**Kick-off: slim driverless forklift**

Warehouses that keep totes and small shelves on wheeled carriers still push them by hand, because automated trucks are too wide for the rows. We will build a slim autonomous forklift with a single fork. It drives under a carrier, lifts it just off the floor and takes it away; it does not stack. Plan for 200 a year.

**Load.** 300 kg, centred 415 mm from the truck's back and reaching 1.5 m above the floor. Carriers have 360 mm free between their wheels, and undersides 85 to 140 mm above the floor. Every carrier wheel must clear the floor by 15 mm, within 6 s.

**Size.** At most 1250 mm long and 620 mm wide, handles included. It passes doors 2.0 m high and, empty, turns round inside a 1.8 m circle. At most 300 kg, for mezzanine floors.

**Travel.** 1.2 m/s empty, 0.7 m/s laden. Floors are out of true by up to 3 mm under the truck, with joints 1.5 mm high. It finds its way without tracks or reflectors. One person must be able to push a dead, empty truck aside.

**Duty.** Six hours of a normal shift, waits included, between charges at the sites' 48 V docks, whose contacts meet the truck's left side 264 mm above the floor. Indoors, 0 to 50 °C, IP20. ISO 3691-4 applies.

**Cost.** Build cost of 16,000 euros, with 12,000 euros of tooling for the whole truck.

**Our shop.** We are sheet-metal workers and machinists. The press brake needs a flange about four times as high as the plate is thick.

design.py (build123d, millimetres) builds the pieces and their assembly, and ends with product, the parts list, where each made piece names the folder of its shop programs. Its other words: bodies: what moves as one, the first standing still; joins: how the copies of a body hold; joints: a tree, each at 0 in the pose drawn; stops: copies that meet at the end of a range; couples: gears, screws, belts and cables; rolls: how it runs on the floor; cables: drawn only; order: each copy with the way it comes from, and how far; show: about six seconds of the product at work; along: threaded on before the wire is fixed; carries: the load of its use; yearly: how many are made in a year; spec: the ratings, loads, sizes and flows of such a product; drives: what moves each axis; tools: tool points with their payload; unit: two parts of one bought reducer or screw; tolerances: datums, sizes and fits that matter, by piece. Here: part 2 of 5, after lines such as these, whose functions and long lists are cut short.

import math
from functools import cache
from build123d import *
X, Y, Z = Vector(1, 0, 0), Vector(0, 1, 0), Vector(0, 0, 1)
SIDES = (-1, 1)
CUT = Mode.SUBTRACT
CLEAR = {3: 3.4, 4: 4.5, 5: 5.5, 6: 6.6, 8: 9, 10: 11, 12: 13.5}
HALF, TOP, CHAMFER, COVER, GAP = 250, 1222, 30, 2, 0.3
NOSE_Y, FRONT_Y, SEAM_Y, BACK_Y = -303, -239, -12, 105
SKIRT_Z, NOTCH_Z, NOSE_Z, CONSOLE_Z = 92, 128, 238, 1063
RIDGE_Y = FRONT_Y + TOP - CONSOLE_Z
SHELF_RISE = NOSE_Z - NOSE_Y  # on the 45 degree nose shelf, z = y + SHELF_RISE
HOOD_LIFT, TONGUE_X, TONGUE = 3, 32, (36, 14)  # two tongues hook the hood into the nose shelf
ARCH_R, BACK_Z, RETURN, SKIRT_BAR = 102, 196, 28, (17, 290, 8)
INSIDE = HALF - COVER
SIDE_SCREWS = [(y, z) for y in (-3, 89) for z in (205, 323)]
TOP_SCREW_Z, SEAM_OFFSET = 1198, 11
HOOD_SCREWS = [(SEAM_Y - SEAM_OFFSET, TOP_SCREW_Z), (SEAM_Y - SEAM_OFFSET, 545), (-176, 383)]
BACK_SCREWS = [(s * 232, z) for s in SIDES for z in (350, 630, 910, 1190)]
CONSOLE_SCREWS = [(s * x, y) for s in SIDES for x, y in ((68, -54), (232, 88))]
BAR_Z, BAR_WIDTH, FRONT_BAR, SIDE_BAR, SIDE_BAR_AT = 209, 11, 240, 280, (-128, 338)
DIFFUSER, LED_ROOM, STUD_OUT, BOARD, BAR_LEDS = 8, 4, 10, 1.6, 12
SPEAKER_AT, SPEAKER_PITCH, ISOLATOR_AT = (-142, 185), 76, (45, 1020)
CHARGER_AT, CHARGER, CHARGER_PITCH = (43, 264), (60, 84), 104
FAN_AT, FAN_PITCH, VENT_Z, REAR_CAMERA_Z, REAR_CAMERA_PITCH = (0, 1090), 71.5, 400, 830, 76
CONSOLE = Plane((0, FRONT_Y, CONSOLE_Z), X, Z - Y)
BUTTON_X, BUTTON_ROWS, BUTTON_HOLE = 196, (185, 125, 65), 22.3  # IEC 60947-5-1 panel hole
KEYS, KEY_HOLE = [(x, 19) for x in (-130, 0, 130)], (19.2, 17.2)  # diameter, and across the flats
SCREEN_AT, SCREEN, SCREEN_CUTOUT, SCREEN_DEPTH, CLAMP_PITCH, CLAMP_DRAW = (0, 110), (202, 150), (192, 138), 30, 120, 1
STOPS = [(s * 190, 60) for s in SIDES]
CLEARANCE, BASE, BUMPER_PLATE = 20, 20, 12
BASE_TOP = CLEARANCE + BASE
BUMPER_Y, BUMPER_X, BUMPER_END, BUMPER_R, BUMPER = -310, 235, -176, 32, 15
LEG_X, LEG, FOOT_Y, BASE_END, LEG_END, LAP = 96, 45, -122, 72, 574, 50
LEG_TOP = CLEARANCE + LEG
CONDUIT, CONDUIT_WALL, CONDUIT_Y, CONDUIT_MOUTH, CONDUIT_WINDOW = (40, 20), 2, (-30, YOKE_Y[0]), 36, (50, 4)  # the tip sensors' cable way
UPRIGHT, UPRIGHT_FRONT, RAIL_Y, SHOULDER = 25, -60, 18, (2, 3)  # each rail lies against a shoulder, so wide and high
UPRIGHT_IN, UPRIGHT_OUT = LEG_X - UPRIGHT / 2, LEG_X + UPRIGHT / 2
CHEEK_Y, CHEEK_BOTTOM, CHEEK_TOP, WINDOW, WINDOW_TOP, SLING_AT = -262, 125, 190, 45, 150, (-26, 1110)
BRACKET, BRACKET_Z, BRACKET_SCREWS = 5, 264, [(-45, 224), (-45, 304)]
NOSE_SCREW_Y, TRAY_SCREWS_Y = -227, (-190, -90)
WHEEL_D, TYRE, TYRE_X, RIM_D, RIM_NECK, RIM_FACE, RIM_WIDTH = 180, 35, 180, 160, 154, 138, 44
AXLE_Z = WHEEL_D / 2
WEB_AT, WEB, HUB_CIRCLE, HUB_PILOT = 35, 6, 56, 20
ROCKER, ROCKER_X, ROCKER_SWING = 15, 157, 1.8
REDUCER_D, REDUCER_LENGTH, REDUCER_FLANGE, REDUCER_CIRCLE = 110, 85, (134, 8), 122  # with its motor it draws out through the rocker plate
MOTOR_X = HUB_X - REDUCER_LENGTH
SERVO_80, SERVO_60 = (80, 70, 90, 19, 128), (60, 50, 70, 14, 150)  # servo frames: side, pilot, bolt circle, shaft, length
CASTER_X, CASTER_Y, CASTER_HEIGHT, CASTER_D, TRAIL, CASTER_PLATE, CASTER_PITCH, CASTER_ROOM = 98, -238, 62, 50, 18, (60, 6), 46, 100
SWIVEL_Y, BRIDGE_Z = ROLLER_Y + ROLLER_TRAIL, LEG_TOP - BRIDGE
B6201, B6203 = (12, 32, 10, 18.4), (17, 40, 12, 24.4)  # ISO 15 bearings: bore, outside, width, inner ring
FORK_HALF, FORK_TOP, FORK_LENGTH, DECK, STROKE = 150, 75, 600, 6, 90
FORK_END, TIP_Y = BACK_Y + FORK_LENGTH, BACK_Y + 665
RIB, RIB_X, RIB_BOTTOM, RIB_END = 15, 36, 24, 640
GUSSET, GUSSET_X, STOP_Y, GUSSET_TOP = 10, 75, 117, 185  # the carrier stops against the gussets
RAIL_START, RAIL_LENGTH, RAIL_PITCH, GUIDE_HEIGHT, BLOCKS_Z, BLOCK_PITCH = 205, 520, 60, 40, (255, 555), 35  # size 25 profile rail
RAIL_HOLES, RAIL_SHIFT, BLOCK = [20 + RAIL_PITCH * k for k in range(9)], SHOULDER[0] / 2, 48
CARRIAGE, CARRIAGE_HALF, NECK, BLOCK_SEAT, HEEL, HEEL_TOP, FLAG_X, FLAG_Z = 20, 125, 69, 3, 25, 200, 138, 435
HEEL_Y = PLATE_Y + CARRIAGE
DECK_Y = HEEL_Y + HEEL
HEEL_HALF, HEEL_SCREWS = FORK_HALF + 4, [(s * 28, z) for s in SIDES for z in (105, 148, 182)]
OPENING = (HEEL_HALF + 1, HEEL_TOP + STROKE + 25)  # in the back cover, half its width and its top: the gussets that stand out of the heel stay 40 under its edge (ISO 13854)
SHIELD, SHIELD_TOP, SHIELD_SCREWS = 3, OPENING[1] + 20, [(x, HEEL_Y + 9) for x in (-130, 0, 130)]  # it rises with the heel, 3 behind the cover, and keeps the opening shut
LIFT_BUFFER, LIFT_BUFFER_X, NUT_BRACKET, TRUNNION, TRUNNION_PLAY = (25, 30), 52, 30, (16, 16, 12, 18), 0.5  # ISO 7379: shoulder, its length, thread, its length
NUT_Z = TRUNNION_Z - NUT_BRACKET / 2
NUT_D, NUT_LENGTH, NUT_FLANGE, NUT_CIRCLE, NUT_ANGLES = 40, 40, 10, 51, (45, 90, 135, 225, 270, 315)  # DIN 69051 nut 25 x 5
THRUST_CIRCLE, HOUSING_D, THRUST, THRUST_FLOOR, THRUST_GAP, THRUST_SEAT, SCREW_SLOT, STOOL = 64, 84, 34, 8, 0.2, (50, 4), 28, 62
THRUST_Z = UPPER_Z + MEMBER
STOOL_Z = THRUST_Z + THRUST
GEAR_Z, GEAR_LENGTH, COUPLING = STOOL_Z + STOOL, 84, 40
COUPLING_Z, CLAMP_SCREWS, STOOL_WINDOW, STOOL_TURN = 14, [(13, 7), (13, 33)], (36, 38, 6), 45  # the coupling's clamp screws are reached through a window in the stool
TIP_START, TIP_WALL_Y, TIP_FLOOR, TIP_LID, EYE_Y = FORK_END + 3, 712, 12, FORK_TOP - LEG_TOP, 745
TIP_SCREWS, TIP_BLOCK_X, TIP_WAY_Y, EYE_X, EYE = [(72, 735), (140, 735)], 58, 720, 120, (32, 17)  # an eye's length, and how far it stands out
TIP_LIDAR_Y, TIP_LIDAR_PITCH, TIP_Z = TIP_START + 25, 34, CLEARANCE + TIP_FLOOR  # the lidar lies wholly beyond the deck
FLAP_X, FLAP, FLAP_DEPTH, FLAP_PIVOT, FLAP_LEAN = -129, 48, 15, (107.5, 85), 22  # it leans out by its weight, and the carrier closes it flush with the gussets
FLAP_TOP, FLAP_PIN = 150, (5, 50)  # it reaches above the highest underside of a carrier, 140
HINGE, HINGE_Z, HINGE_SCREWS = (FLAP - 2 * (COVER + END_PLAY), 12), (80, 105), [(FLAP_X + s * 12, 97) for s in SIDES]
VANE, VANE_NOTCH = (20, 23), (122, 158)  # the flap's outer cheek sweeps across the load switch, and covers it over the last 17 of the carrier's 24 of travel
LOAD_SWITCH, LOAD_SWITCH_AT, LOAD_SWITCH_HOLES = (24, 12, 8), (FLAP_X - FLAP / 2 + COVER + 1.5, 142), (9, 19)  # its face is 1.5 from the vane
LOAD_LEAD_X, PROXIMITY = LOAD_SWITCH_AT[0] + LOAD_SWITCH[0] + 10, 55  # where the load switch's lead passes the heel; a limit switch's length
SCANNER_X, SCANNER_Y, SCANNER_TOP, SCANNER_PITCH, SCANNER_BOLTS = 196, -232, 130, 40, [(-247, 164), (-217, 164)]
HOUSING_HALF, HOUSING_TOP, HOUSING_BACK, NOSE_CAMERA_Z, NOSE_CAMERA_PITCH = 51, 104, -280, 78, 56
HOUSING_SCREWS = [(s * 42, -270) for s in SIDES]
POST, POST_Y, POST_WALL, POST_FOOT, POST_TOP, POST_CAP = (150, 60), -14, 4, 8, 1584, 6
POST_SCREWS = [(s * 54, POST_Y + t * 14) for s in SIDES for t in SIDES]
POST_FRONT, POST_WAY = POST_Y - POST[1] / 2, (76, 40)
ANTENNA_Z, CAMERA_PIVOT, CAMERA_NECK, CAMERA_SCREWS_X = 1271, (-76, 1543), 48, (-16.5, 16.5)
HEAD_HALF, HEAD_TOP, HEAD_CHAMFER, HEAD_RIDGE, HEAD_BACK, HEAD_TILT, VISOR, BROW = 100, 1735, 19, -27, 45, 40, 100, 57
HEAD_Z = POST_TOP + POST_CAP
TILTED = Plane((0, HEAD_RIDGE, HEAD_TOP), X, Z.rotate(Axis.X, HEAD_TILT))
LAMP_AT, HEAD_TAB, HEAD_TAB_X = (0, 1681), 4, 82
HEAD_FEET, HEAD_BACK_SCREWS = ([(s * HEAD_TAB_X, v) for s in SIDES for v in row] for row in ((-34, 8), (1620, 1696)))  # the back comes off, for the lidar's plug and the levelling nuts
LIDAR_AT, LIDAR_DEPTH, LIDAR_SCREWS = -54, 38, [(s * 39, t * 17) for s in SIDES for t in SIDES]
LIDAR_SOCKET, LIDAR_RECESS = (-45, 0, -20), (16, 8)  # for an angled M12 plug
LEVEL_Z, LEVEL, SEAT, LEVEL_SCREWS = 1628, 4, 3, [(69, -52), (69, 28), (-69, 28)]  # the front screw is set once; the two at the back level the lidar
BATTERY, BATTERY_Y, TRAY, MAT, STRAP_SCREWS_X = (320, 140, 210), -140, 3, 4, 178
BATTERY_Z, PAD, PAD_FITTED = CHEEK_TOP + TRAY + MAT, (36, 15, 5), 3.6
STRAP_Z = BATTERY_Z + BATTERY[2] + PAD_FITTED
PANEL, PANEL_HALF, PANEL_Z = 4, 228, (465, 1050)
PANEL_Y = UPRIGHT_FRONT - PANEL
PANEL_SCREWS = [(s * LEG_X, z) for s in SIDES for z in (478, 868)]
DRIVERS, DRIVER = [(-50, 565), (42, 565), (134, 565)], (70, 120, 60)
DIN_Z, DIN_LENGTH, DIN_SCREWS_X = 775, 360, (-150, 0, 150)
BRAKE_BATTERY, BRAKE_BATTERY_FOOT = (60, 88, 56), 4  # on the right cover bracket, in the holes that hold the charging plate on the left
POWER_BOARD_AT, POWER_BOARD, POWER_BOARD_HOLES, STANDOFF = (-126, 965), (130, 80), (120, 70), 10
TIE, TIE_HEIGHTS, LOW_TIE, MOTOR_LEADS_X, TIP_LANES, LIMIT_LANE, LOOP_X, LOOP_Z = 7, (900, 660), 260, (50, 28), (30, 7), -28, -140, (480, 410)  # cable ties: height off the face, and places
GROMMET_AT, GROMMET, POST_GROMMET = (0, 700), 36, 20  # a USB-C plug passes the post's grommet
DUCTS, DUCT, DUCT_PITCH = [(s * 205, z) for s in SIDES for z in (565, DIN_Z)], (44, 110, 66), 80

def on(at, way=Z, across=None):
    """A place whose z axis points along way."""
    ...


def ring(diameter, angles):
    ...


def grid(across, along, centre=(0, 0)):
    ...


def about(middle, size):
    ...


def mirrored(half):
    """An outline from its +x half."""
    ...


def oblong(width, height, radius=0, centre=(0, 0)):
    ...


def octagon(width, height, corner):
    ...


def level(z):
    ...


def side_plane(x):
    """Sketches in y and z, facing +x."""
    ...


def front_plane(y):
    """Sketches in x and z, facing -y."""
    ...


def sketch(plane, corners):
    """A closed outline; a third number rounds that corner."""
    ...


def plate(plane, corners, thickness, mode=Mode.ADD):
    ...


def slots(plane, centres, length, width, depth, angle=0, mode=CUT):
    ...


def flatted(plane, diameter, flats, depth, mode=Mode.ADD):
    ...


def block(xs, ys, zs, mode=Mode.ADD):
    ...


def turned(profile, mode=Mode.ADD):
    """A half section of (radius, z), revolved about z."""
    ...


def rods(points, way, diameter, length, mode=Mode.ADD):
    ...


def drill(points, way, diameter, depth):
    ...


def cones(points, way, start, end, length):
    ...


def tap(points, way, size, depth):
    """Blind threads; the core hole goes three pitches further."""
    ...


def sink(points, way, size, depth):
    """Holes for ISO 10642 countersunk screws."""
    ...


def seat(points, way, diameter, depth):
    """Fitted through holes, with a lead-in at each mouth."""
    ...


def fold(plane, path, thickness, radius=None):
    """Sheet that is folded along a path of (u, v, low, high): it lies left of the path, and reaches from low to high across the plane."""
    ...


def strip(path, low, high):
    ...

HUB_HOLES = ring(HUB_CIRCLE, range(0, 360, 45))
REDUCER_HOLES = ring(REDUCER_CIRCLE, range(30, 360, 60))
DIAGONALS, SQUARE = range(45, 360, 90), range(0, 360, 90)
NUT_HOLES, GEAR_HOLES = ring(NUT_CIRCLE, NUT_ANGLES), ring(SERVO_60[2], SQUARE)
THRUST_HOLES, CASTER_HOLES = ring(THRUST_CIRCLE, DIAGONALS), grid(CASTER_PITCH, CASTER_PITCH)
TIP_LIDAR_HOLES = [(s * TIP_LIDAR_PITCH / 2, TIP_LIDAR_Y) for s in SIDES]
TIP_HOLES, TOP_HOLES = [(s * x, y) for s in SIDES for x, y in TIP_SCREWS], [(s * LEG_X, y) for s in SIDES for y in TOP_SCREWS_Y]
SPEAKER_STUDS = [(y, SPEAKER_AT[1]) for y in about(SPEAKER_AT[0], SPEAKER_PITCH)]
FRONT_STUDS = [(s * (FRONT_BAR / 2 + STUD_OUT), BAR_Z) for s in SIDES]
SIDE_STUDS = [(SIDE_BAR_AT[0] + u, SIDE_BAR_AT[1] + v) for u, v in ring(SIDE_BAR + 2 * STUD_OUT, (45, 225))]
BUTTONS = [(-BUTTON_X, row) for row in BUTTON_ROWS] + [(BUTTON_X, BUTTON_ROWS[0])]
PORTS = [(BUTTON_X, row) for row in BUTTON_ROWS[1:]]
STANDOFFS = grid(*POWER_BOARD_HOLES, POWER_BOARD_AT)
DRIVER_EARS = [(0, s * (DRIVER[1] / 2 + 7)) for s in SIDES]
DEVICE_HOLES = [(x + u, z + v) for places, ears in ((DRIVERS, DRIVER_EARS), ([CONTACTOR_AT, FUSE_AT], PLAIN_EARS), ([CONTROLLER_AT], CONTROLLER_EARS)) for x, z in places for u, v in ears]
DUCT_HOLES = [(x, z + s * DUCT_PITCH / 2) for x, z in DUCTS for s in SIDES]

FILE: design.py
def make_heel():
    notch, under, (switch_x, switch_z) = CONDUIT[0] / 2 + 3, FORK_TOP - DECK - 1, LOAD_SWITCH_AT
    with BuildPart() as heel:  # it straddles the conduit and both legs; all its holes are made before welding
        plate(front_plane(DECK_Y), mirrored([(notch, BASE_TOP + 4, 5), (notch, RIB_BOTTOM, 3), (NECK, RIB_BOTTOM, 3), (NECK, under, 3), (138, under, 3), (138, CLEARANCE), (HEEL_HALF, CLEARANCE), (HEEL_HALF, HEEL_TOP, 2)]), HEEL)
        plate(front_plane(DECK_Y), [(-HEEL_HALF, VANE_NOTCH[0]), (switch_x, VANE_NOTCH[0], 3), (switch_x, VANE_NOTCH[1], 3), (-HEEL_HALF, VANE_NOTCH[1])], HEEL, CUT)
        sink([(x, DECK_Y, z) for x, z in HEEL_SCREWS], -Y, 12, HEEL)
        seat([(LOAD_LEAD_X, DECK_Y, switch_z)], -Y, 11, HEEL)
        tap([(switch_x + u, DECK_Y, switch_z) for u in LOAD_SWITCH_HOLES], -Y, 3, 6)
        tap([(x, DECK_Y, z) for x, z in HINGE_SCREWS], -Y, 5, 10)
        tap([(*p, HEEL_TOP) for p in SHIELD_SCREWS], -Z, 6, 12)
    return heel.part


def make_heel_shield():
    with BuildPart() as shield:
        fold(side_plane(0), strip([(HEEL_Y + 1, HEEL_TOP), (DECK_Y, HEEL_TOP), (DECK_Y, SHIELD_TOP)], -HEEL_HALF, HEEL_HALF), SHIELD)
        drill([(*p, HEEL_TOP) for p in SHIELD_SCREWS], Z, CLEAR[6], SHIELD)
    return shield.part


def make_gusset():
    low = FORK_TOP + DECK + 1
    with BuildPart() as gusset:  # it ends above the deck's weld, so that it makes no hard spot on the deck
        plate(side_plane(-GUSSET / 2), [(DECK_Y, low), (STOP_Y, low, 2), (STOP_Y, GUSSET_TOP - 18, 30), (BACK_Y, GUSSET_TOP), (DECK_Y, GUSSET_TOP)], GUSSET)
    return gusset.part


def make_flap_hinge():
    length, depth = HINGE
    with BuildPart() as leaf:
        block(about(FLAP_X, length), (DECK_Y, DECK_Y + depth), HINGE_Z)
        seat([(FLAP_X - length / 2, *FLAP_PIVOT)], X, FLAP_PIN[0], length)
        sink([(x, DECK_Y + depth, z) for x, z in HINGE_SCREWS], -Y, 5, depth)
    return leaf.part


def make_load_flap():
    """About its pivot, upright. Leaning, it stands on the deck with its lower edge."""
    face, top, lean = STOP_Y - FLAP_PIVOT[0], FLAP_TOP - FLAP_PIVOT[1], math.radians(FLAP_LEAN)
    toe = (FLAP_PIVOT[1] - FORK_TOP - face * math.sin(lean)) / math.cos(lean)
    with BuildPart() as flap:
        fold(level(0), mirrored([(FLAP / 2, face - FLAP_DEPTH, -5, top), (FLAP / 2, face, -toe, top)]), COVER)
        plate(side_plane(-FLAP / 2), [(0, top), (-VANE[0], top, 2), (-VANE[0], top - VANE[1], 2), (0, top - VANE[1])], COVER)
        drill([(-FLAP / 2, 0, 0)], X, FLAP_PIN[0] + 0.3, FLAP)
    return flap.part


def make_tip_floor():
    with BuildPart() as floor:
        plate(level(CLEARANCE), mirrored([(32, TIP_START, 3), (36, TIP_WALL_Y, 3), (FORK_HALF, TIP_WALL_Y, 2), (FORK_HALF, TIP_Y, 25)]), TIP_FLOOR)
        drill([(*p, CLEARANCE) for p in TIP_HOLES], Z, 6, TIP_FLOOR)
        sink([(*p, CLEARANCE) for p in TIP_LIDAR_HOLES], Z, 5, TIP_FLOOR)
    return floor.part


def make_tip_lid():
    with BuildPart() as lid:
        plate(level(LEG_TOP), mirrored([(FORK_HALF, TIP_START, 2), (FORK_HALF, TIP_Y, 25)]), TIP_LID)
        sink([(*p, FORK_TOP) for p in TIP_HOLES], -Z, 6, TIP_LID)
    return lid.part


def make_tip_block():
    height, eye_back = BRIDGE_Z - TIP_Z, EYE_Y + EYE[1] - EYE[0]
    with BuildPart() as tip:  # one piece serves left and right; the eye's lead leaves through the pocket and the cross hole
        plate(level(-height / 2), [(TIP_BLOCK_X, TIP_WALL_Y, 2), (FORK_HALF, TIP_WALL_Y, 2), (FORK_HALF, EYE_Y, 2), (TIP_BLOCK_X, EYE_Y, 2)], height)
        plate(level(-height / 2), [(EYE_X - 30, TIP_WALL_Y + 3, 6), (EYE_X + 12, TIP_WALL_Y + 3, 6), (EYE_X + 12, eye_back + 3, 6), (EYE_X - 30, eye_back + 3, 6)], height, CUT)
        drill([(*p, -height / 2) for p in TIP_SCREWS], Z, CLEAR[6], height)
        drill([(TIP_BLOCK_X, TIP_WAY_Y, 0)], X, CLEAR[8], EYE_X - TIP_BLOCK_X)
        drill([(EYE_X, EYE_Y, 0)], -Y, 8, EYE_Y - eye_back)  # M8 x 1
    return tip.part


# Nose sensors' mounts
def make_scanner_bracket():
    with BuildPart() as bracket:
        fold(front_plane(0), strip([(UPRIGHT_OUT, 180), (UPRIGHT_OUT, SCANNER_TOP), (SCANNER_X + 30, SCANNER_TOP)], -30, 30), BRACKET)
        drill([(UPRIGHT_OUT, y - SCANNER_Y, z) for y, z in SCANNER_BOLTS], X, CLEAR[8], BRACKET)
        drill([(*p, SCANNER_TOP) for p in grid(SCANNER_PITCH, SCANNER_PITCH, (SCANNER_X, 0))], Z, CLEAR[5], BRACKET)
    return bracket.part


def make_camera_housing():
    floor, front = BASE_TOP + BUMPER_PLATE, NOSE_Y - 4
    with BuildPart() as housing:
        plate(front_plane(HOUSING_BACK), mirrored([(HOUSING_HALF, floor), (HOUSING_HALF, HOUSING_TOP, 4)]), HOUSING_BACK - front)
        block((-HOUSING_HALF, HOUSING_HALF), (HOUSING_BACK, -262), (floor, floor + 4))
        loft([sketch(front_plane(y), oblong(w, h, 2, (0, NOSE_CAMERA_Z))) for y, w, h in ((front, 92, 42), (HOUSING_BACK - 10, 44, 20))], mode=CUT)
        plate(front_plane(HOUSING_BACK), oblong(44, 20, 2, (0, NOSE_CAMERA_Z)), 10, CUT)
        drill([(s * NOSE_CAMERA_PITCH / 2, HOUSING_BACK, NOSE_CAMERA_Z) for s in SIDES], -Y, 2.3, 9)
        drill([(*p, floor) for p in HOUSING_SCREWS], Z, CLEAR[4], 4)
    return housing.part


# Battery and electrical plate
def make_battery_tray():
    front, back = about(BATTERY_Y, BATTERY[1] + 2 * PAD_FITTED + 2 * TRAY)
    with BuildPart() as tray:
        fold(side_plane(0), strip([(front, CHEEK_TOP + 24), (front, CHEEK_TOP), (back, CHEEK_TOP), (back, CHEEK_TOP + 24)], -190, 190), TRAY)
        drill([(s * LEG_X, y, CHEEK_TOP) for s in SIDES for y in TRAY_SCREWS_Y], Z, CLEAR[6], TRAY)
        drill([(s * STRAP_SCREWS_X, BATTERY_Y, CHEEK_TOP) for s in SIDES], Z, 6.4, TRAY)
    return tray.part


def make_battery_mat():
    with BuildPart() as mat:
        plate(level(0), oblong(BATTERY[0] - 8, BATTERY[1] - 8, 5, (0, BATTERY_Y)), MAT)
        drill([(s * LEG_X, y, 0) for s in SIDES for y in TRAY_SCREWS_Y], Z, 14, MAT)
    return mat.part


def make_battery_strap():
    foot, leg = CHEEK_TOP + TRAY, BATTERY[0] / 2 + PAD_FITTED
    with BuildPart() as strap:
        fold(front_plane(BATTERY_Y), strip(mirrored([(-188, foot), (-leg, foot), (-leg, STRAP_Z)]), -20, 20), COVER)
        drill([(s * STRAP_SCREWS_X, BATTERY_Y, foot) for s in SIDES], Z, CLEAR[5], COVER)
    return strap.part


def make_electrical_plate():
    with BuildPart() as panel:
        plate(front_plane(UPRIGHT_FRONT), mirrored([(PANEL_HALF, z, 6) for z in PANEL_Z]), PANEL)
        for holes, diameter in ((PANEL_SCREWS, CLEAR[6]), (DEVICE_HOLES + DUCT_HOLES + [(x, DIN_Z) for x in DIN_SCREWS_X], 4), (STANDOFFS, 4.2), ([GROMMET_AT], GROMMET)):
            drill([(x, PANEL_Y, z) for x, z in holes], Y, diameter, PANEL)
    return panel.part


def make_power_board():
    with BuildPart() as board:
        plate(level(0), oblong(*POWER_BOARD), BOARD)
        drill([(*p, 0) for p in grid(*POWER_BOARD_HOLES)], Z, 3.2, BOARD)
    return board.part


# Light bars: z points into the cabinet from the cover's inner face
def bar_length(length):
    return length + 2 * STUD_OUT + 14


def make_diffuser(length):
    with BuildPart() as diffuser:
        plate(level(0), oblong(bar_length(length), 22, 3), DIFFUSER)
        plate(level(0), oblong(length, BAR_WIDTH, 2), -COVER - 0.5)
        plate(level(DIFFUSER), oblong(length + 4, 14, 4), -LED_ROOM, CUT)
        drill([(s * (length / 2 + STUD_OUT), 0, 0) for s in SIDES], Z, CLEAR[4], DIFFUSER)
    return diffuser.part


def make_led_board(length):
    with BuildPart() as board:
        plate(level(0), oblong(bar_length(length), 22), BOARD)
        drill([(s * (length / 2 + STUD_OUT), 0, 0) for s in SIDES], Z, 3.2, BOARD)
    return board.part


# Covers
def make_hood():
    low = lambda y: y + SHELF_RISE + HOOD_LIFT
    half = [(HALF - CHAMFER, FRONT_Y, low(FRONT_Y), CONSOLE_Z), (HALF, FRONT_Y + CHAMFER, low(FRONT_Y + CHAMFER), CONSOLE_Z + CHAMFER), (HALF, RIDGE_Y, low(RIDGE_Y), TOP), (HALF, SEAM_Y - 1, low(SEAM_Y - 1), TOP)]
    with BuildPart() as hood:
        fold(level(0), [(-c[0], *c[1:]) for c in reversed(half)] + half, COVER)
        for s in SIDES:
            plate(front_plane(FRONT_Y + COVER), oblong(TONGUE[0], 2 * TONGUE[1], 4, (s * TONGUE_X, low(FRONT_Y))), COVER)
        drill([(-HALF, *p) for p in HOOD_SCREWS], X, CLEAR[5], 2 * HALF)
    return hood.part


def make_console_rest():
    with BuildPart() as rest:
        plate(level(0), mirrored([(25, 0), (25, 12, 3)]), -BRACKET)
    return rest.part


def make_nose_cover():
    corner, shelf = HALF - CHAMFER, Plane((0, NOSE_Y, NOSE_Z), X, Z - Y)
    ears, up = INSIDE - GAP, math.sqrt(2)
    eave = NOSE_Z - COVER * up - GAP
    with BuildPart() as nose:  # the shelf lies over the chamfered corners, and closes them
        fold(level(0), mirrored([(-HALF, NOSE_Y + CHAMFER, NOTCH_Z, eave + CHAMFER), (-corner, NOSE_Y, NOTCH_Z, eave + 1)]), COVER)
        plate(front_plane(NOSE_Y + COVER), mirrored([(HOUSING_HALF + 1, HOUSING_TOP + 1, 5), (HOUSING_HALF + 1, SKIRT_Z), (corner - 2, SKIRT_Z, 3), (corner - 2, NOTCH_Z)]), COVER)
        fold(side_plane(0), strip([(NOSE_Y + 10, NOSE_Z + 10), (NOSE_Y, NOSE_Z), (NOSE_Y, NOSE_Z - 10)], 2 - corner, corner - 2), COVER)
        depth = FRONT_Y + 4 - NOSE_Y
        plate(shelf, mirrored([(corner - 2, 2 * up), (corner + 2, 2 * up), (ears, (ears - corner) * up), (ears, (depth + CHAMFER - 2) * up), (corner, depth * up), (2 * TONGUE_X, depth * up), (2 * TONGUE_X - 4, (depth + 10) * up, 3)]), -COVER)
        for s in SIDES:
            plate(shelf, oblong(TONGUE[0] + 2, 7, 1, (s * TONGUE_X, (FRONT_Y + 0.8 - NOSE_Y) * up)), -COVER, CUT)
        plate(front_plane(NOSE_Y + COVER), oblong(FRONT_BAR + 1, BAR_WIDTH + 1, 2, (0, BAR_Z)), COVER, CUT)
        drill([(x, NOSE_Y, z) for x, z in FRONT_STUDS], Y, 3, COVER)
    return nose.part


def make_nose_bracket():
    wall = NOSE_Y + COVER
    with BuildPart() as bracket:
        plate(level(CHEEK_TOP), mirrored([(140, -275, 10), (140, wall), (200, wall), (200, -275, 10), (115, NOSE_SCREW_Y + 9, 5), (78, NOSE_SCREW_Y + 9, 5), (60, -245, 10)]), BRACKET)
        drill([(s * LEG_X, NOSE_SCREW_Y, CHEEK_TOP) for s in SIDES], Z, CLEAR[6], BRACKET)
    return bracket.part


def make_side_cover(side):
    start, wall, arch = NOSE_Y + CHAMFER + 2, side_plane(side * (HALF - COVER / 2) - COVER / 2), AXLE_Z + ARCH_R
    flange = [(side * HALF, SEAM_Y), (side * HALF, BACK_Y - COVER), (side * (HALF - RETURN), BACK_Y - COVER)]
    pierce = lambda points, diameter: drill([(side * INSIDE, *p) for p in points], X * side, diameter, COVER)
    with BuildPart() as cover:
        fold(level(0), strip(flange[::side], BACK_Z, TOP), COVER)
        fold(level(0), strip([(side * HALF, WHEEL_D / 2 + 3), *flange[1:]][::side], BASE_TOP, BACK_Z), COVER)
        plate(wall, [(start, SKIRT_Z), (-ARCH_R, SKIRT_Z), (-ARCH_R, arch, ARCH_R - 4), (BACK_Y - 7, arch), (BACK_Y - 7, SEAM_Y + SHELF_RISE), (SEAM_Y, SEAM_Y + SHELF_RISE), (start, start + SHELF_RISE)], COVER)
        plate(wall, oblong(36, 22, 3, (SCANNER_Y + 3, 111)), COVER, CUT)
        plate(wall.shift_origin(wall.from_local_coords(SIDE_BAR_AT)).rotated((45, 0, 0)), oblong(SIDE_BAR + 1, BAR_WIDTH + 1, 2), COVER, CUT)
        pierce(SIDE_SCREWS + [(SEAM_Y + SEAM_OFFSET, TOP_SCREW_Z)], CLEAR[5])
        pierce(SIDE_STUDS, 3)
        drill([(x, BACK_Y - COVER, z) for x, z in BACK_SCREWS if x * side > 0], -Y, 6.4, COVER)
        if side > 0:
            slots(wall, [(SPEAKER_AT[0], SPEAKER_AT[1] + 7 * k) for k in range(-3, 4)], 50, 4, COVER)
            pierce(SPEAKER_STUDS, 3)
        else:
            pierce([ISOLATOR_AT], BUTTON_HOLE)
            plate(wall, oblong(3.2, 4, 0, (ISOLATOR_AT[0], ISOLATOR_AT[1] + 11)), COVER, CUT)  # IEC 60947-5-1 keyway
            plate(wall, oblong(CHARGER[0] + 2, CHARGER[1] + 2, 5, CHARGER_AT), COVER, CUT)
    return cover.part

def make_skirt_bar():
    with BuildPart() as bar:  # it stiffens the strip behind the wheel
        plate(front_plane(0), oblong(*SKIRT_BAR[:2], 3), SKIRT_BAR[2])
    return bar.part


def make_hood_tab():
    with BuildPart() as tab:
        plate(level(0), oblong(46, 24, 4, (13, 0)), BRACKET)
        drill([(0, 0, 0)], Z, 5, BRACKET)
    return tab.part


def make_back_cover():
    face = front_plane(BACK_Y)
    with BuildPart() as back:
        plate(face, mirrored([(*OPENING, 3), (OPENING[0], BACK_Z, 3), (HALF - 4, BACK_Z, 3), (HALF - 4, TOP, 1)]), COVER)
        slots(face, [(s * 188, VENT_Z + 12 * k) for s in SIDES for k in range(8)], 60, 5, COVER)
        slots(face, [(FAN_AT[0], FAN_AT[1] + 8 * k) for k in range(-4, 5)], 58, 5, COVER)
        slots(face, [(0, REAR_CAMERA_Z)], 60, 20, COVER)
        drill([(x, BACK_Y, z) for x, z in BACK_SCREWS], -Y, CLEAR[5], COVER)
        drill([(x, BACK_Y, z) for x, z in grid(FAN_PITCH, FAN_PITCH, FAN_AT) + [(s * REAR_CAMERA_PITCH / 2, REAR_CAMERA_Z) for s in SIDES]], -Y, CLEAR[4], COVER)
    return back.part


def make_console():
    edge, start, top = INSIDE - GAP, COVER + GAP, level(TOP)
    on_slope = lambda points: [CONSOLE.from_local_coords(p) for p in points]
    with BuildPart() as console:
        fold(side_plane(0), strip([(BACK_Y - COVER - GAP, TOP), (RIDGE_Y, TOP), (FRONT_Y + start, CONSOLE_Z + start)], -edge, edge), COVER)
        for s in SIDES:
            plate(CONSOLE, [(s * (HALF - CHAMFER - 5), 0), (s * HALF, 0), (s * HALF, (CHAMFER + 5) * math.sqrt(2))], -COVER, CUT)
            plate(top, [(s * (HALF - RETURN - 1), BACK_Y), (s * (HALF - RETURN - 1), 100), (s * (edge - 2), 100), (s * HALF, 96), (s * HALF, BACK_Y)], -COVER, CUT)
        plate(CONSOLE, oblong(*SCREEN_CUTOUT, 1, SCREEN_AT), -COVER, CUT)
        drill(on_slope(BUTTONS + PORTS), -CONSOLE.z_dir, BUTTON_HOLE, COVER)
        for key in on_slope(KEYS):
            flatted(CONSOLE.shift_origin(key), *KEY_HOLE, -COVER, CUT)
        plate(top, oblong(*POST_WAY, 10, (0, POST_Y)), -COVER, CUT)
        for holes, diameter in ((STOPS, BUTTON_HOLE), (POST_SCREWS, CLEAR[8]), (CONSOLE_SCREWS, CLEAR[5])):
            drill([(*p, TOP) for p in holes], -Z, diameter, COVER)
    return console.part


def make_screen_clamp():
    half, back = SCREEN[0] / 2 + 1, -SCREEN_DEPTH - CLAMP_DRAW - COVER
    with BuildPart() as clamp:  # a spring: the screws draw its back onto the screen
        fold(front_plane(0), strip(mirrored([(-half, -COVER), (-half, back)]), -15, 15), COVER)
        drill([(s * CLAMP_PITCH / 2, 0, back) for s in SIDES], Z, CLEAR[4], COVER)
    return clamp.part


# Post
def make_post():
    low, width, depth = TOP + POST_FOOT, *POST
    with BuildPart() as post:
        plate(level(low), oblong(width, depth, 2 * POST_WALL, (0, POST_Y)), POST_TOP - low)
        plate(level(low), oblong(width - 2 * POST_WALL, depth - 2 * POST_WALL, POST_WALL, (0, POST_Y)), POST_TOP - low, CUT)
        drill([(-width / 2, POST_Y, ANTENNA_Z)], X, 6, width)
        drill([(x, POST_FRONT, CAMERA_PIVOT[1]) for x in CAMERA_SCREWS_X], Y, 4, POST_WALL)
        drill([(0, POST_FRONT, CAMERA_PIVOT[1])], Y, POST_GROMMET, POST_WALL)
    return post.part


def make_post_foot():
    with BuildPart() as foot:
        plate(level(0), oblong(*POST, 2 * POST_WALL, (0, POST_Y)), POST_FOOT)
        plate(level(0), oblong(*POST_WAY, 10, (0, POST_Y)), POST_FOOT, CUT)
        drill([(*p, 0) for p in POST_SCREWS], Z, 8, POST_FOOT)
    return foot.part


def make_post_cap():
    with BuildPart() as cap:
        plate(level(0), mirrored([(87, -62, 4), (87, HEAD_BACK - COVER, 4)]), POST_CAP)
        plate(level(0), oblong(136, 36, 10, (0, POST_Y)), POST_CAP, CUT)
        drill([(*p, 0) for p in LEVEL_SCREWS], Z, 6, POST_CAP)
        drill([(*p, 0) for p in HEAD_FEET], Z, CLEAR[4], POST_CAP)
    return cap.part


def make_camera_bracket():
    half, (y, z) = CAMERA_NECK / 2 + COVER, CAMERA_PIVOT
    with BuildPart() as bracket:
        fold(level(z), mirrored([(half, y - 8, -9, 9), (half, POST_FRONT, -21, 21)]), COVER)
        drill([(-half, y, z)], X, CLEAR[4], 2 * half)
        drill([(x, POST_FRONT, z) for x in CAMERA_SCREWS_X], -Y, CLEAR[4], COVER)
        drill([(0, POST_FRONT, z)], -Y, POST_GROMMET, COVER)
    return bracket.part


# Head: three sheets, welded at their edges, and a back that is screwed on
def mitre(depth):
    """How far from the ridge a sheet ends, so far under the top."""
    return (depth + COVER) * math.tan(math.radians(HEAD_TILT / 2))


def tilted(along, depth):
    """y and z of a point that lies so far down the head's slope and under it."""
    point = TILTED.from_local_coords((0, -along, -depth))
    return point.Y, point.Z


def make_head_saddle():
    ends = lambda depth: (COVER - HEAD_BACK, -HEAD_RIDGE - mitre(depth))
    eave = HEAD_CHAMFER + COVER
    with BuildPart() as saddle:
        fold(front_plane(0), mirrored([(HEAD_HALF, HEAD_Z, *ends(HEAD_CHAMFER)), (HEAD_HALF, HEAD_TOP - HEAD_CHAMFER, *ends(HEAD_CHAMFER)), (HEAD_HALF - HEAD_CHAMFER, HEAD_TOP, *ends(0))]), COVER)
        chin = tilted(VISOR - COVER, BROW)
        for s in SIDES:
            plate(side_plane(s * (HEAD_HALF - COVER / 2) - COVER / 2), [(HEAD_RIDGE + 20, HEAD_Z), (HEAD_RIDGE + 20, HEAD_TOP - eave - 2), tilted(mitre(eave), eave), tilted(VISOR - COVER, eave), chin, (chin[0], HEAD_Z)], COVER)
        drill([(-HEAD_HALF, *LAMP_AT)], X, BUTTON_HOLE, 2 * HEAD_HALF)
    return saddle.part


def make_head_visor():
    across = Plane(TILTED.origin, X, -TILTED.y_dir)
    with BuildPart() as visor:
        fold(across, mirrored([(HEAD_HALF, -HEAD_CHAMFER, mitre(HEAD_CHAMFER), VISOR - COVER), (HEAD_HALF - HEAD_CHAMFER, 0, mitre(0), VISOR - COVER)]), COVER)
        plate(TILTED, mirrored([(25, -VISOR), (25, LIDAR_AT - 42), (46, LIDAR_AT - 22), (46, LIDAR_AT + 22), (25, LIDAR_AT + 43)]), -COVER, CUT)
        drill([TILTED.from_local_coords((s * 42, -16)) for s in SIDES], -TILTED.z_dir, 7, COVER)
        for s in SIDES:  # a slit on each side of the lidar
            plate(TILTED, oblong(2, 24, 0, (s * 45, LIDAR_AT - 28)), -COVER, CUT)
    return visor.part


def make_head_brow():
    face = Plane(TILTED.from_local_coords((0, COVER - VISOR)), X, -TILTED.y_dir)
    with BuildPart() as brow:
        plate(face, mirrored([(HEAD_HALF, -BROW), (HEAD_HALF, -HEAD_CHAMFER), (HEAD_HALF - HEAD_CHAMFER, 0), (25, 0), (22, -11)]), COVER)
    return brow.part


def make_head_back():
    face = front_plane(HEAD_BACK)
    with BuildPart() as back:
        plate(face, mirrored([(HEAD_HALF, HEAD_Z, 1), (HEAD_HALF, HEAD_TOP - HEAD_CHAMFER, 4), (HEAD_HALF - HEAD_CHAMFER, HEAD_TOP, 4)]), COVER)
        plate(face, oblong(96, 44, 18, (0, 1634)), COVER, CUT)
        drill([(x, HEAD_BACK, z) for x, z in HEAD_BACK_SCREWS], -Y, CLEAR[4], COVER)
    return back.part


def make_head_tab():
    wall = HEAD_HALF - COVER - HEAD_TAB_X
    with BuildPart() as tab:
        plate(level(0), [(-5, -12, 3), (wall, -12), (wall, 12), (-5, 12, 3)], HEAD_TAB)
        drill([(0, 0, 0)], Z, 4, HEAD_TAB)
    return tab.part


def make_levelling_plate():
    with BuildPart() as levelling:
        plate(level(LEVEL_Z), mirrored([(76, -61, 4), (76, 38, 4), (57, 38, 4), (57, 14, 4)]), LEVEL)
        slots(level(LEVEL_Z), [(s * 64, POST_Y) for s in SIDES], 34, 12, LEVEL, 90)
        drill([(*p, LEVEL_Z) for p in LEVEL_SCREWS], Z, CLEAR[6], LEVEL)
    return levelling.part


def make_lidar_seat():
    half, front, back, wall = 52, -LIDAR_AT + 24, -LIDAR_AT - 26, SEAT
    knee, floor = LIDAR_DEPTH + 3 * wall, LEVEL_Z + LEVEL
    toe = tilted(front, LIDAR_DEPTH + (tilted(front, LIDAR_DEPTH)[1] - floor) / math.cos(math.radians(HEAD_TILT)))
    with BuildPart() as stand:
        fold(Plane(TILTED.origin, X, -TILTED.y_dir), strip(mirrored([(half, -knee), (half, -LIDAR_DEPTH)]), back, front), wall)
        for s in SIDES:
            plate(side_plane(s * (half - wall / 2) - wall / 2), [tilted(front, knee), tilted(back, knee), tilted(back, knee + 25), (tilted(back, knee + 25)[0], floor), toe], wall)
        drill([TILTED.from_local_coords((u, LIDAR_AT + v, -LIDAR_DEPTH)) for u, v in LIDAR_SCREWS], -TILTED.z_dir, 3, wall)
    return stand.part


# Standard parts
@cache
def make_screw(standard, size, length):
    r, tip = size / 2, 0.12 * size
    head = {"ISO4762": lambda d: [(d / 2, 0), (d / 2, 0.9 * size), (0.45 * d, size)], "ISO7380": lambda d: [(d / 2, 0), (d / 2, 0.08 * size), (0.45 * d, 0.22 * size), (0.33 * d, 0.42 * size), (0.2 * d, 0.55 * size)]}
    across = {"ISO4762": {3: 5.5, 4: 7, 5: 8.5, 6: 10, 8: 13, 10: 16}, "ISO7380": {3: 5.7, 4: 7.6, 5: 9.5, 6: 10.5}}
    if standard in head:
        top = [(r, 0), *head[standard](across[standard][size])]
    else:
        top = {"ISO10642": [(r, -0.62 * size), (1.12 * size, 0)], "ISO4026": [(r, 0)], "ISO4017": [(r, 0)], "TAPPING": [(r, 0), (2.75, 0), (2.75, 1.4), (1.8, 2.4)]}[standard]
    with BuildPart() as screw:
        turned([(0, -length), (r - tip, -length), (r, tip - length), *top, (0, top[-1][1])])
        if standard == "ISO4017":
            plate(level(0), ring(11.5, range(0, 360, 60)), 4)
        else:
            plate(level(top[-1][1]), ring(size * (0.9 if standard == "ISO4762" else 0.6), range(0, 360, 60)), -0.4 * size, CUT)
    return screw.part


def make_nut(bore, flats, height):
    with BuildPart() as nut:
        plate(level(0), ring(flats / math.cos(math.radians(30)), range(0, 360, 60)), height)
        drill([(0, 0, 0)], Z, bore, height)
    return nut.part


def make_sleeve(bore, outside, height):
    with BuildPart() as sleeve:
        rods([(0, 0, 0)], Z, outside, height)
        if bore:
            drill([(0, 0, 0)], Z, bore, height)
    return sleeve.part


def make_inner_ring(size):
    return make_sleeve(size[0], size[3], size[2])


def make_outer_ring(size):
    return make_sleeve(size[3] + 0.6, size[1], size[2])


def make_dowel(diameter, length):
    r, end = diameter / 2, diameter / 10
    with BuildPart() as dowel:
        turned([(0, 0), (r - end, 0), (r, end), (r, length - end), (r - end, length), (0, length)])
    return dowel.part


def make_trunnion():
    shoulder, length, thread, reach = TRUNNION
    with BuildPart() as screw:
        turned([(0, -reach), (thread / 2 - 1, -reach), (thread / 2, 1 - reach), (thread / 2, 0), (shoulder / 2 - 0.02, 0), (shoulder / 2 - 0.02, length), (12, length), (12, length + 10), (11, length + 11), (0, length + 11)])
        plate(level(length + 11), ring(9.2, range(0, 360, 60)), -6, CUT)
    return screw.part


def make_clinch_nut():
    with BuildPart() as nut:
        turned([(2.5, -0.9), (3.2, -0.9), (3.2, 0), (4.35, 0), (4.35, 2), (2.5, 2)])
    return nut.part


def make_circlip(groove):
    with BuildPart() as clip:
        rods([(0, 0, 0)], Z, groove[0] + 4.5, 1)
        drill([(0, 0, 0)], Z, groove[0], 1)
        block((0, groove[0]), (-1, 1), (0, 1), CUT)
    return clip.part


def make_buffer(size):
    with BuildPart() as buffer:
        turned([(0, -10), (3, -10), (3, 0), (size[0] / 2, 0), (size[0] / 2, size[1], 1), (0, size[1])])
    return buffer.part


# Drive units: the shaft points along +z from the mounting face, the lift reducer's along -z
def keyed(start, diameter, length, mode=Mode.ADD):
    """A shaft end with its DIN 6885 key, or the bore for one."""
    rods([(0, 0, start)], Z, diameter, length, mode)
    block(about(0, 5), (0, diameter / 2 + 2), (start, start + length), mode)


def make_servo(frame):
    side, pilot, circle, shaft, length = frame
    a, b = side / 2, circle / 2 * math.sqrt(0.5) - 5.5
    with BuildPart() as servo:
        plate(level(0), oblong(side, side, side / 8), -10)
        plate(level(-10), mirrored([(b, -a), (b, -b, 4), (a, -b), (a, b), (b, b, 4), (b, a)]), 10 - length)
        rods([(0, 0, 0)], Z, pilot - 0.04, 3)
        block((-15, 15), (a, a + 12), (15 - length, 59 - length))  # sockets for power with brake, and for the encoder
        drill([(*p, 0) for p in ring(circle, DIAGONALS)], -Z, CLEAR[5], 10)
        drill([(0, 0, 3)], -Z, shaft + 0.2, length - 10)
        drill([(0, 0, -19)], -Z, 0.55 * side + 1, 62)
    return servo.part


def make_servo_shaft(frame):
    with BuildPart() as shaft:
        rods([(0, 0, 6)], -Z, frame[3], frame[4] - 7.2)
        rods([(0, 0, -20)], -Z, 0.55 * frame[0], 60)  # the rotor's magnets
        keyed(6, frame[3], 24)
    return shaft.part


def make_reducer_input(frame):
    with BuildPart() as sun:
        rods([(0, 0, 5)], Z, frame[3] + 14, 28)
        keyed(5, frame[3], 25, CUT)
    return sun.part


def motor_face(frame, at, way):
    """The recess, threads and input chamber that a servo needs."""
    drill([at], way, frame[1], 4)
    drill([at], way, frame[3] + 14.2, 33.2)
    drill([Vector(at) + Vector(*p, 0) for p in ring(frame[2], DIAGONALS)], way, 5, 12)


def make_hub_reducer():
    side, r, flange, seat_z = SERVO_80[0], REDUCER_D / 2 - 0.02, REDUCER_FLANGE[0] / 2, ROCKER_X + ROCKER - MOTOR_X
    end = seat_z + REDUCER_FLANGE[1]
    with BuildPart() as reducer:  # its output bearings lie round the second planet stage, inside the wheel
        plate(level(0), oblong(side, side, side / 8), 16)
        turned([(0, 16), (r - 1, 16), (r, 17), (r, seat_z), (flange, seat_z), (flange, end), (r - 3, end), (r - 3, REDUCER_LENGTH - 8), (0, REDUCER_LENGTH - 8)])
        motor_face(SERVO_80, (0, 0, 0), Z)
        drill([(*p, seat_z) for p in REDUCER_HOLES], Z, CLEAR[6], REDUCER_FLANGE[1])
        drill([(0, 0, 0)], Z, 16.2, REDUCER_LENGTH)
        drill([(0, 0, REDUCER_LENGTH - 8)], -Z, 70.1, 12)
    return reducer.part


def make_hub_output():
    with BuildPart() as output:
        turned([(0, 33.2 - REDUCER_LENGTH), (8, 33.2 - REDUCER_LENGTH), (8, -19.8), (35, -19.8), (35, -7.8), (40, -7.8), (40, 0),
                (HUB_PILOT / 2 - 0.02, 0), (HUB_PILOT / 2 - 0.02, WEB + 3), (HUB_PILOT / 2 - 1, WEB + 4), (0, WEB + 4)])
        drill([(*p, 0) for p in HUB_HOLES], -Z, 6, 14)
    return output.part


def make_lift_reducer():
    side, pilot = SERVO_60[:2]
    with BuildPart() as reducer:
        plate(level(0), [(*p, 5) for p in ring(side * math.sqrt(2), SQUARE)], 8)
        rods([(0, 0, 0)], Z, side - 2, GEAR_LENGTH)
        rods([(0, 0, 0)], -Z, pilot - 0.04, 3)
        plate(level(GEAR_LENGTH), oblong(side, side, 5), -24)
        motor_face(SERVO_60, (0, 0, GEAR_LENGTH), -Z)
        drill([(*p, 0) for p in GEAR_HOLES], Z, CLEAR[5], 8)
        drill([(0, 0, -3)], Z, 17.1, 54)
    return reducer.part


def make_lift_output():
    with BuildPart() as output:
        rods([(0, 0, -5)], Z, 17, 55.8)
        keyed(-27, 14, 22)
    return output.part


def make_coupling():
    with BuildPart() as coupling:
        turned([(0, 0), (20, 0), (20, 14), (18, 14), (18, 26), (20, 26), (20, COUPLING), (0, COUPLING)])
        keyed(0, 14, COUPLING, CUT)
        drill([Vector(x, -6, z).rotate(Axis.Z, STOOL_TURN) for x, z in CLAMP_SCREWS], -Y.rotate(Axis.Z, STOOL_TURN), 9, 15)  # the clamp screws' heads lie at the bottom of these holes
    return coupling.part


def make_ball_screw():
    low, high, r = NUT_Z - NUT_FLANGE - 12, THRUST_Z + THRUST_FLOOR, B6203[0] / 2
    with BuildPart() as screw:
        turned([(0, low), (11.5, low), (12.5, low + 1), (12.5, high - 12), (11, high - 11), (11, high), (r, high), (r, STOOL_Z + 12), (0, STOOL_Z + 12)])
        rods([(0, 0, STOOL_Z + 12)], Z, 14, 2)
        keyed(STOOL_Z + COUPLING_Z, 14, 19)
        block((-10, 10), (8, 10), (STOOL_Z + COUPLING_Z, GEAR_Z), CUT)
    return screw.part


def make_lock_nut():
    with BuildPart() as nut:
        turned([(B6203[0] / 2, 0), (12, 0), (12, 1), (14, 1), (14, 12), (B6203[0] / 2, 12)])
    return nut.part


def make_ball_nut():
    with BuildPart() as nut:
        rods([(0, 0, 0)], -Z, 62, NUT_FLANGE)
        for s in SIDES:
            block((s * 24, s * 31), (-31, 31), (-NUT_FLANGE, 0), CUT)
        rods([(0, 0, 0)], Z, NUT_D - 0.04, NUT_LENGTH)
        drill([(0, 0, -NUT_FLANGE)], Z, 25.1, NUT_FLANGE + NUT_LENGTH)
        drill([(*p, 0) for p in NUT_HOLES], -Z, CLEAR[6], NUT_FLANGE)
    return nut.part


def rail_section(play):
    return mirrored([(11.5 + play, 0), (11.5 + play, 7), (8.5 + play, 10), (8.5 + play, 13), (11.5 + play, 16 - play), (11.5 + play, 20 + play), (9.5 + play, 22 + play)])


def make_rail():
    with BuildPart() as rail:
        plate(level(0), rail_section(0), RAIL_LENGTH)
        drill([(0, 0, z) for z in RAIL_HOLES], Y, 7, 22)
        drill([(0, 22, z) for z in RAIL_HOLES], -Y, 11, 9)
    return rail.part


def make_guide_block():
    with BuildPart() as guide:
        block(about(0, BLOCK), (5.5, GUIDE_HEIGHT), about(0, 58))
        block(about(0, BLOCK - 2), (5.5, GUIDE_HEIGHT - 1), about(0, 84))
        plate(level(-42), rail_section(0.05), 84, CUT)
        drill([(x, GUIDE_HEIGHT, z) for x, z in grid(BLOCK_PITCH, BLOCK_PITCH)], -Y, 6, 8)
    return guide.part


# Twin-wheel caster
def make_caster_plate():
    with BuildPart() as top:
        plate(level(CASTER_HEIGHT), oblong(CASTER_PLATE[0], CASTER_PLATE[0], 5), -CASTER_PLATE[1])
        drill([(*p, CASTER_HEIGHT) for p in CASTER_HOLES], -Z, 6, CASTER_PLATE[1])
        drill([(0, 0, CASTER_HEIGHT - 1.5)], -Z, 24.1, 6)
        drill([(0, 0, CASTER_HEIGHT - 1.5)], -Z, 32.2, 2.6)
    return top.part


def make_caster_fork():
    axle, deck = CASTER_D / 2, CASTER_HEIGHT - 6.1
    with BuildPart() as fork:
        turned([(0, 51), (27, 51), (27, deck), (12, deck), (12, CASTER_HEIGHT - 4), (16, CASTER_HEIGHT - 4), (16, CASTER_HEIGHT - 1.6), (0, CASTER_HEIGHT - 1.6)])
        block(about(0, 55), (-18, 10), (51, 54))
        for x in (-27.5, 24.5):
            plate(side_plane(x), [(-18, 52), (-TRAIL - 10, axle - 8, 6), (-TRAIL + 6, axle - 8, 6), (10, 52)], 3)
        drill([(-28, -TRAIL, axle)], X, 8.1, 56)
    return fork.part


def make_caster_wheels():
    r = CASTER_D / 2
    half = [(4, 2.5), (r - 3, 2.5, 2), (r, 8, 10), (r, 18, 10), (r - 3, 23.5, 2), (8, 23.5), (8, 24.3), (4, 24.3), (4, 27.7), (6.5, 27.7), (6.5, 32), (0, 32)]
    with BuildPart() as wheels:
        turned([(c[0], -c[1], *c[2:]) for c in reversed(half[1:])] + [(4, -2.5)] + half)
    return wheels.part


# Sensors
def make_scanner():
    with BuildPart() as scanner:  # hung upside down; it looks along -y
        plate(level(0), [(*c, 6) for c in octagon(98, 98, 29)], SKIRT_Z - SCANNER_TOP)
        drill([(*p, 0) for p in ring(SCANNER_PITCH * math.sqrt(2), SQUARE)], -Z, 5, 9)
    return scanner.part


def make_scanner_window():
    top = SKIRT_Z - SCANNER_TOP
    with BuildPart() as window:
        turned([(0, top), (34, top), (37, top - 6), (43, top - 34), (43, top - 37), (0, top - 37)])
    return window.part


def make_bumper_edge():
    x, y, r, z = BUMPER_X, BUMPER_Y, BUMPER_R, BASE_TOP + BUMPER_PLATE / 2
    with BuildPart() as edge:
        with BuildLine(level(z)) as path:
            FilletPolyline((-x, BUMPER_END - 4), (-x, y), (x, y), (x, BUMPER_END - 4), radius=r)
        sweep(sketch(Plane((-x, BUMPER_END - 4, z), X, -Y), [(0, -BUMPER / 2), (0, BUMPER / 2), (-BUMPER, BUMPER / 2, 7), (-BUMPER, -BUMPER / 2, 7)]), path.line)
    return edge.part


def make_depth_camera(pitch, thread):
    """It looks along +z from its mounting face."""
    with BuildPart() as camera:
        plate(level(0), oblong(pitch - 10, 26, 4), -22)
        plate(level(0), oblong(pitch + 10, 26, 4), -(10 if thread else 3))
        drill([(s * pitch / 2, 0, 0) for s in SIDES], -Z, thread or CLEAR[3], 10)
        rods([(x, 0, 0) for x in (-11, 11)], Z, 10, 1.5)
        rods([(0, 0, 0)], Z, 6, 1.5)
    return camera.part


def make_post_camera():
    with BuildPart() as camera:
        plate(level(-9), oblong(CAMERA_NECK, 34, 6), 26)
        slots(level(17), [(0, 0)], 59, 38, 24, mode=Mode.ADD)
        slots(level(41), [(0, 0)], 53, 32, -0.5)
        for s in SIDES:
            drill([(s * CAMERA_NECK / 2, 0, 0)], X * -s, 4, 10)
    return camera.part


def make_lidar():
    with BuildPart() as lidar:
        plate(level(2), mirrored([(24, -41.5), (45, -21.5), (45, 21.5), (24, 42)]), -LIDAR_DEPTH - 2)
        plate(front_plane(-41), mirrored([(21, -10), (24, 2)]), 7)
        drill([(*p, 2) for p in LIDAR_SCREWS], -Z, CLEAR[3], LIDAR_DEPTH + 2)
        drill([LIDAR_SOCKET], X, *LIDAR_RECESS)
    return lidar.part


def make_lidar_cap():
    with BuildPart() as cap:
        turned([(0, 2), (39, 2), (39, 7, 2), (35, 8), (32, 72, 2), (3, 72), (2, 71), (0, 71)])
    return cap.part


def make_load_switch():
    length, width, height = LOAD_SWITCH
    with BuildPart() as switch:  # it senses at its -x end
        plate(level(0), oblong(length, width, 1, (length / 2, 0)), height)
        drill([(u, 0, 0) for u in LOAD_SWITCH_HOLES], Z, CLEAR[3], height)
    return switch.part


def make_tip_lidar():
    with BuildPart() as lidar:
        turned([(0, 0), (24, 0), (24, 7), (22, 7), (23, 15), (25, 15), (25, 32, 2), (0, 32)])
        drill([(s * TIP_LIDAR_PITCH / 2, 0, 0) for s in SIDES], Z, 5, 7)
    return lidar.part


def make_panel_device(barrel, depth, head):
    with BuildPart() as device:
        turned([(0, -depth), (barrel / 2, -depth), (barrel / 2, 0), *head, (0, head[-1][1])])
    return device.part


def make_button():
    return make_panel_device(22, 40, [(15, 0), (15, 2), (14, 3), (14, 11), (12.5, 12)])


def make_button_lens():
    with BuildPart() as lens:
        turned([(0, 12), (12, 12), (12, 15, 1.5), (0, 15)])
    return lens.part


def make_stop_button():
    return make_panel_device(22, 45, [(14, 0), (12, 4), (8, 9), (8, 11), (12.5, 20), (13.5, 21), (13.5, 25, 1.5), (6, 26)])


def make_lamp():
    return make_panel_device(22, 14, [(25, 0), (25, 31, 17), (8, 35)])


def make_key_switch():
    with BuildPart() as switch:
        turned([(0, 0), (14, 0), (14, 4), (11, 11), (0, 11)])
        flatted(level(0), 19, 17, -32)
        plate(side_plane(-1.2), [(-4, 10), (4, 10), (4, 16), (12, 20, 3), (12, 38, 8), (-12, 38, 8), (-12, 20, 3), (-4, 16)], 2.4)
        drill([(-2, 0, 32)], X, 5, 4)
    return switch.part


def make_network_port():
    with BuildPart() as port:
        turned([(0, -28), (11, -28), (11, 0), (14, 0), (14, 5), (12, 5), (12, 20), (10, 20), (10, 8), (0, 8)])
    return port.part


def make_port_cap():
    with BuildPart() as cap:
        rods([(0, 0, 5)], Z, 28, 2)
        block((12, 45), (-2.5, 2.5), (5, 7))
        rods([(54, 0, 2)], Z, 24, 12)
        block((64, 74), (-4, 4), (5, 8))
        drill([(54, 0, 14)], -Z, 20, 9)
        drill([(0, 0, 5)], Z, 23.3, 2)
    return cap.part


def make_usb_port():
    with BuildPart() as port:
        turned([(0, -28), (11, -28), (11, 0), (13.5, 0), (13.5, 3), (12, 3), (12, 11, 2), (0, 11)])
        for z in (0.5, 8):
            block((10, 28), (-4, 4), (z, z + 1.5))
        block((26.5, 28), (-4, 4), (0.5, 9.5))
    return port.part


def make_touchscreen():
    with BuildPart() as screen:
        plate(level(0), oblong(*SCREEN, 5), 8)
        plate(level(0), oblong(SCREEN_CUTOUT[0] - 1, SCREEN_CUTOUT[1] - 1, 2), -SCREEN_DEPTH)
        plate(level(8), oblong(156, 88), -2, CUT)
        drill([(88, y, 8) for y in (-13, 0, 13)], -Z, 3, 1)
        drill([(s * CLAMP_PITCH / 2, 0, -SCREEN_DEPTH) for s in SIDES], Z, 4, 10)
    return screen.part


def make_display():
    with BuildPart() as display:
        plate(level(6), oblong(156, 88), 1.5)
    return display.part


def make_antenna():
    with BuildPart() as antenna:
        turned([(0, -8), (3, -8), (3, 0), (18, 0), (18, 1.5), (5.5, 1.5), (5.5, 10), (4, 10), (4, 28), (0, 28)])
        revolve(sketch(side_plane(0), [(-4.5, 28), (-4.5, 32.5), (62, 32.5), (92, 30), (110, 29.8), (110, 28)]), Axis((0, 0, 28), Y))
    return antenna.part


def make_isolator_handle():
    with BuildPart() as handle:
        turned([(0, -14), (11, -14), (11, 5), (22, 5), (22, 15, 2), (0, 15)])
        plate(side_plane(-20), mirrored([(12, 14), (5, 22, 10), (4.5, 46, 2)]), 40)
    return handle.part


def make_isolator_plate():
    with BuildPart() as shield:
        plate(level(0), oblong(60, 60, 5), 5)
        drill([(0, 0, 0)], Z, BUTTON_HOLE, 5)
    return shield.part


def make_isolator():
    with BuildPart() as switch:
        plate(level(-COVER), oblong(54, 64, 4), -56)
        drill([(0, 0, -COVER)], -Z, 22, 15)
        block(about(0, 2.8), (11, 12.6), (-COVER, -GAP))
    return switch.part


# Electrics: z points away from the mounting face
def make_battery():
    width, depth, height = BATTERY
    with BuildPart() as battery:
        plate(front_plane(depth / 2), oblong(width, height, 4, (0, height / 2)), depth)
        block((-150, -84), (26, 56), (height, height + 12))  # power, charge and data sockets
        for s in SIDES:
            slots(side_plane(s * width / 2), [(0, height - 40)], 110, 32, -s * 28)  # a recessed grip in each end
    return battery.part


def make_brake_battery():
    width, height, depth = BRAKE_BATTERY
    with BuildPart() as pack:
        plate(level(0), oblong(width, height, 3), depth)
        plate(level(0), oblong(width, CHARGER_PITCH + 12, 5), BRAKE_BATTERY_FOOT)
        drill([(0, v, 0) for v in about(0, CHARGER_PITCH)], Z, CLEAR[4], BRAKE_BATTERY_FOOT)
    return pack.part


def make_pad():
    with BuildPart() as pad:  # as sold; fitted, it is squeezed to PAD_FITTED
        plate(level(0), oblong(*PAD[:2]), -PAD[2])
    return pad.part


def make_device(width, height, depth, ears=()):
    """A cased unit with a plug strip above and below."""
    with BuildPart() as device:
        plate(level(0), oblong(width, height - 12, 2), depth)
        block(about(0, width - 8), about(0, height), (8, depth - 2))
        if ears:
            plate(level(0), oblong(max(width, 2 * ears[-1][0] + 14), max(height - 12, 2 * ears[-1][1] + 14), 3), 3)
            drill([(*p, 0) for p in ears], Z, CLEAR[4], 3)
    return device.part


def make_servo_driver():
    with BuildPart() as driver:
        add(make_device(*DRIVER, DRIVER_EARS))
        slots(level(DRIVER[2]), [(7 * k, 0) for k in range(-4, 5)], DRIVER[1] - 24, 4, -8, 90)
    return driver.part


def make_din_rail():
    with BuildPart() as rail:  # EN 60715, 35 x 7.5
        plate(side_plane(-DIN_LENGTH / 2), mirrored([(13.5, 0), (13.5, 6.5), (17.5, 6.5), (17.5, 7.5), (12.5, 7.5), (12.5, 1)]), DIN_LENGTH)
        drill([(x, 0, 0) for x in DIN_SCREWS_X], Z, CLEAR[4], 1)
    return rail.part


def make_din_device(width, height, depth):
    with BuildPart() as device:
        plate(level(4), oblong(width, height - 12, 2), depth - 4)
        block(about(0, width - 4), about(0, height), (9, depth - 2))
        plate(side_plane(-width / 2), mirrored([(17.1, 4), (17.1, 6.5), (17.6, 6.5), (17.6, 7.5)]), width, CUT)
    return device.part


def make_duct():
    width, length, depth = DUCT
    with BuildPart() as duct:
        plate(front_plane(length / 2), mirrored([(width / 2, 0), (width / 2, depth), (width / 2 - 1.5, depth), (width / 2 - 1.5, 3)]), length)
        slots(side_plane(-width / 2), [(12 * k, depth) for k in range(-4, 5)], 2 * (depth - 12), 5, width, 90)
        drill([(0, s * DUCT_PITCH / 2, 0) for s in SIDES], Z, CLEAR[4], 3)
    return duct.part


def make_grommet(hole, wall):
    r = hole / 2
    with BuildPart() as grommet:
        turned([(r - 2.5, 2.5, 1), (r + 1.5, 2.5, 1), (r + 1.5, 0), (r, 0), (r, -wall), (r + 0.8, -wall), (r - 0.5, -wall - 2.5), (r - 2.5, -wall - 2.5)])
    return grommet.part


def make_cable_tie(bore):
    with BuildPart() as tie:
        plate(level(0), oblong(13, 13, 1), 2)
        block(about(0, 3.6), about(0, 5), (0, TIE))
        rods([(-1.8, 0, TIE)], X, bore + 2.4, 3.6)
        drill([(-1.8, 0, TIE)], X, bore, 3.6)
    return tie.part


def make_charging_plate():
    with BuildPart() as charger:
        plate(level(0), oblong(*CHARGER, 5), BRACKET + COVER)
        plate(level(0), oblong(CHARGER[0], CHARGER_PITCH + 12, 5), -6)
        plate(level(0), oblong(36, 60, 3), -18)
        drill([(0, s * CHARGER_PITCH / 2, 0) for s in SIDES], -Z, CLEAR[4], 6)
        slots(level(BRACKET + COVER), [(0, s * 20) for s in SIDES], 50, 22, -4)
        drill([(0, s * 20, 3) for s in SIDES], -Z, 6, 14)
    return charger.part


def make_charging_contact():
    with BuildPart() as contact:
        slots(level(BRACKET + COVER), [(0, 0)], 50, 22, -4, mode=Mode.ADD)
        rods([(0, 0, 3)], -Z, 6, 12)
    return contact.part

def make_speaker():
    with BuildPart() as speaker:
        plate(level(0), oblong(SPEAKER_PITCH + 10, 60, 8), 3)
        turned([(0, 10), (24, 0), (28, 0), (28, 8), (16, 16), (16, 24), (0, 24)])
        cones([(0, 0, 0)], Z, 48, 0, 10)
        drill([(s * SPEAKER_PITCH / 2, 0, 0) for s in SIDES], Z, CLEAR[3], 3)
    return speaker.part


def make_fan():
    with BuildPart() as fan:
        plate(level(0), oblong(80, 80, 4), 25)
        drill([(0, 0, 0)], Z, 76, 25)
        rods([(0, 0, 2)], Z, 32, 23)
        for angle in (0, 60, 120):
            slots(level(22), [(0, 0)], 78, 4, 3, angle, Mode.ADD)
        drill([(*p, 0) for p in grid(FAN_PITCH, FAN_PITCH)], Z, 4, 25)
    return fan.part


# Where each copy stands; the left one comes first
def outward(x, y, z, s):
    """On side s, with z pointing out of the cabinet and y up."""
    return on((s * x, y, z), X * s, Y * s)


def both(x, points):
    return [outward(x, y, z, s) for s in SIDES for y, z in points]
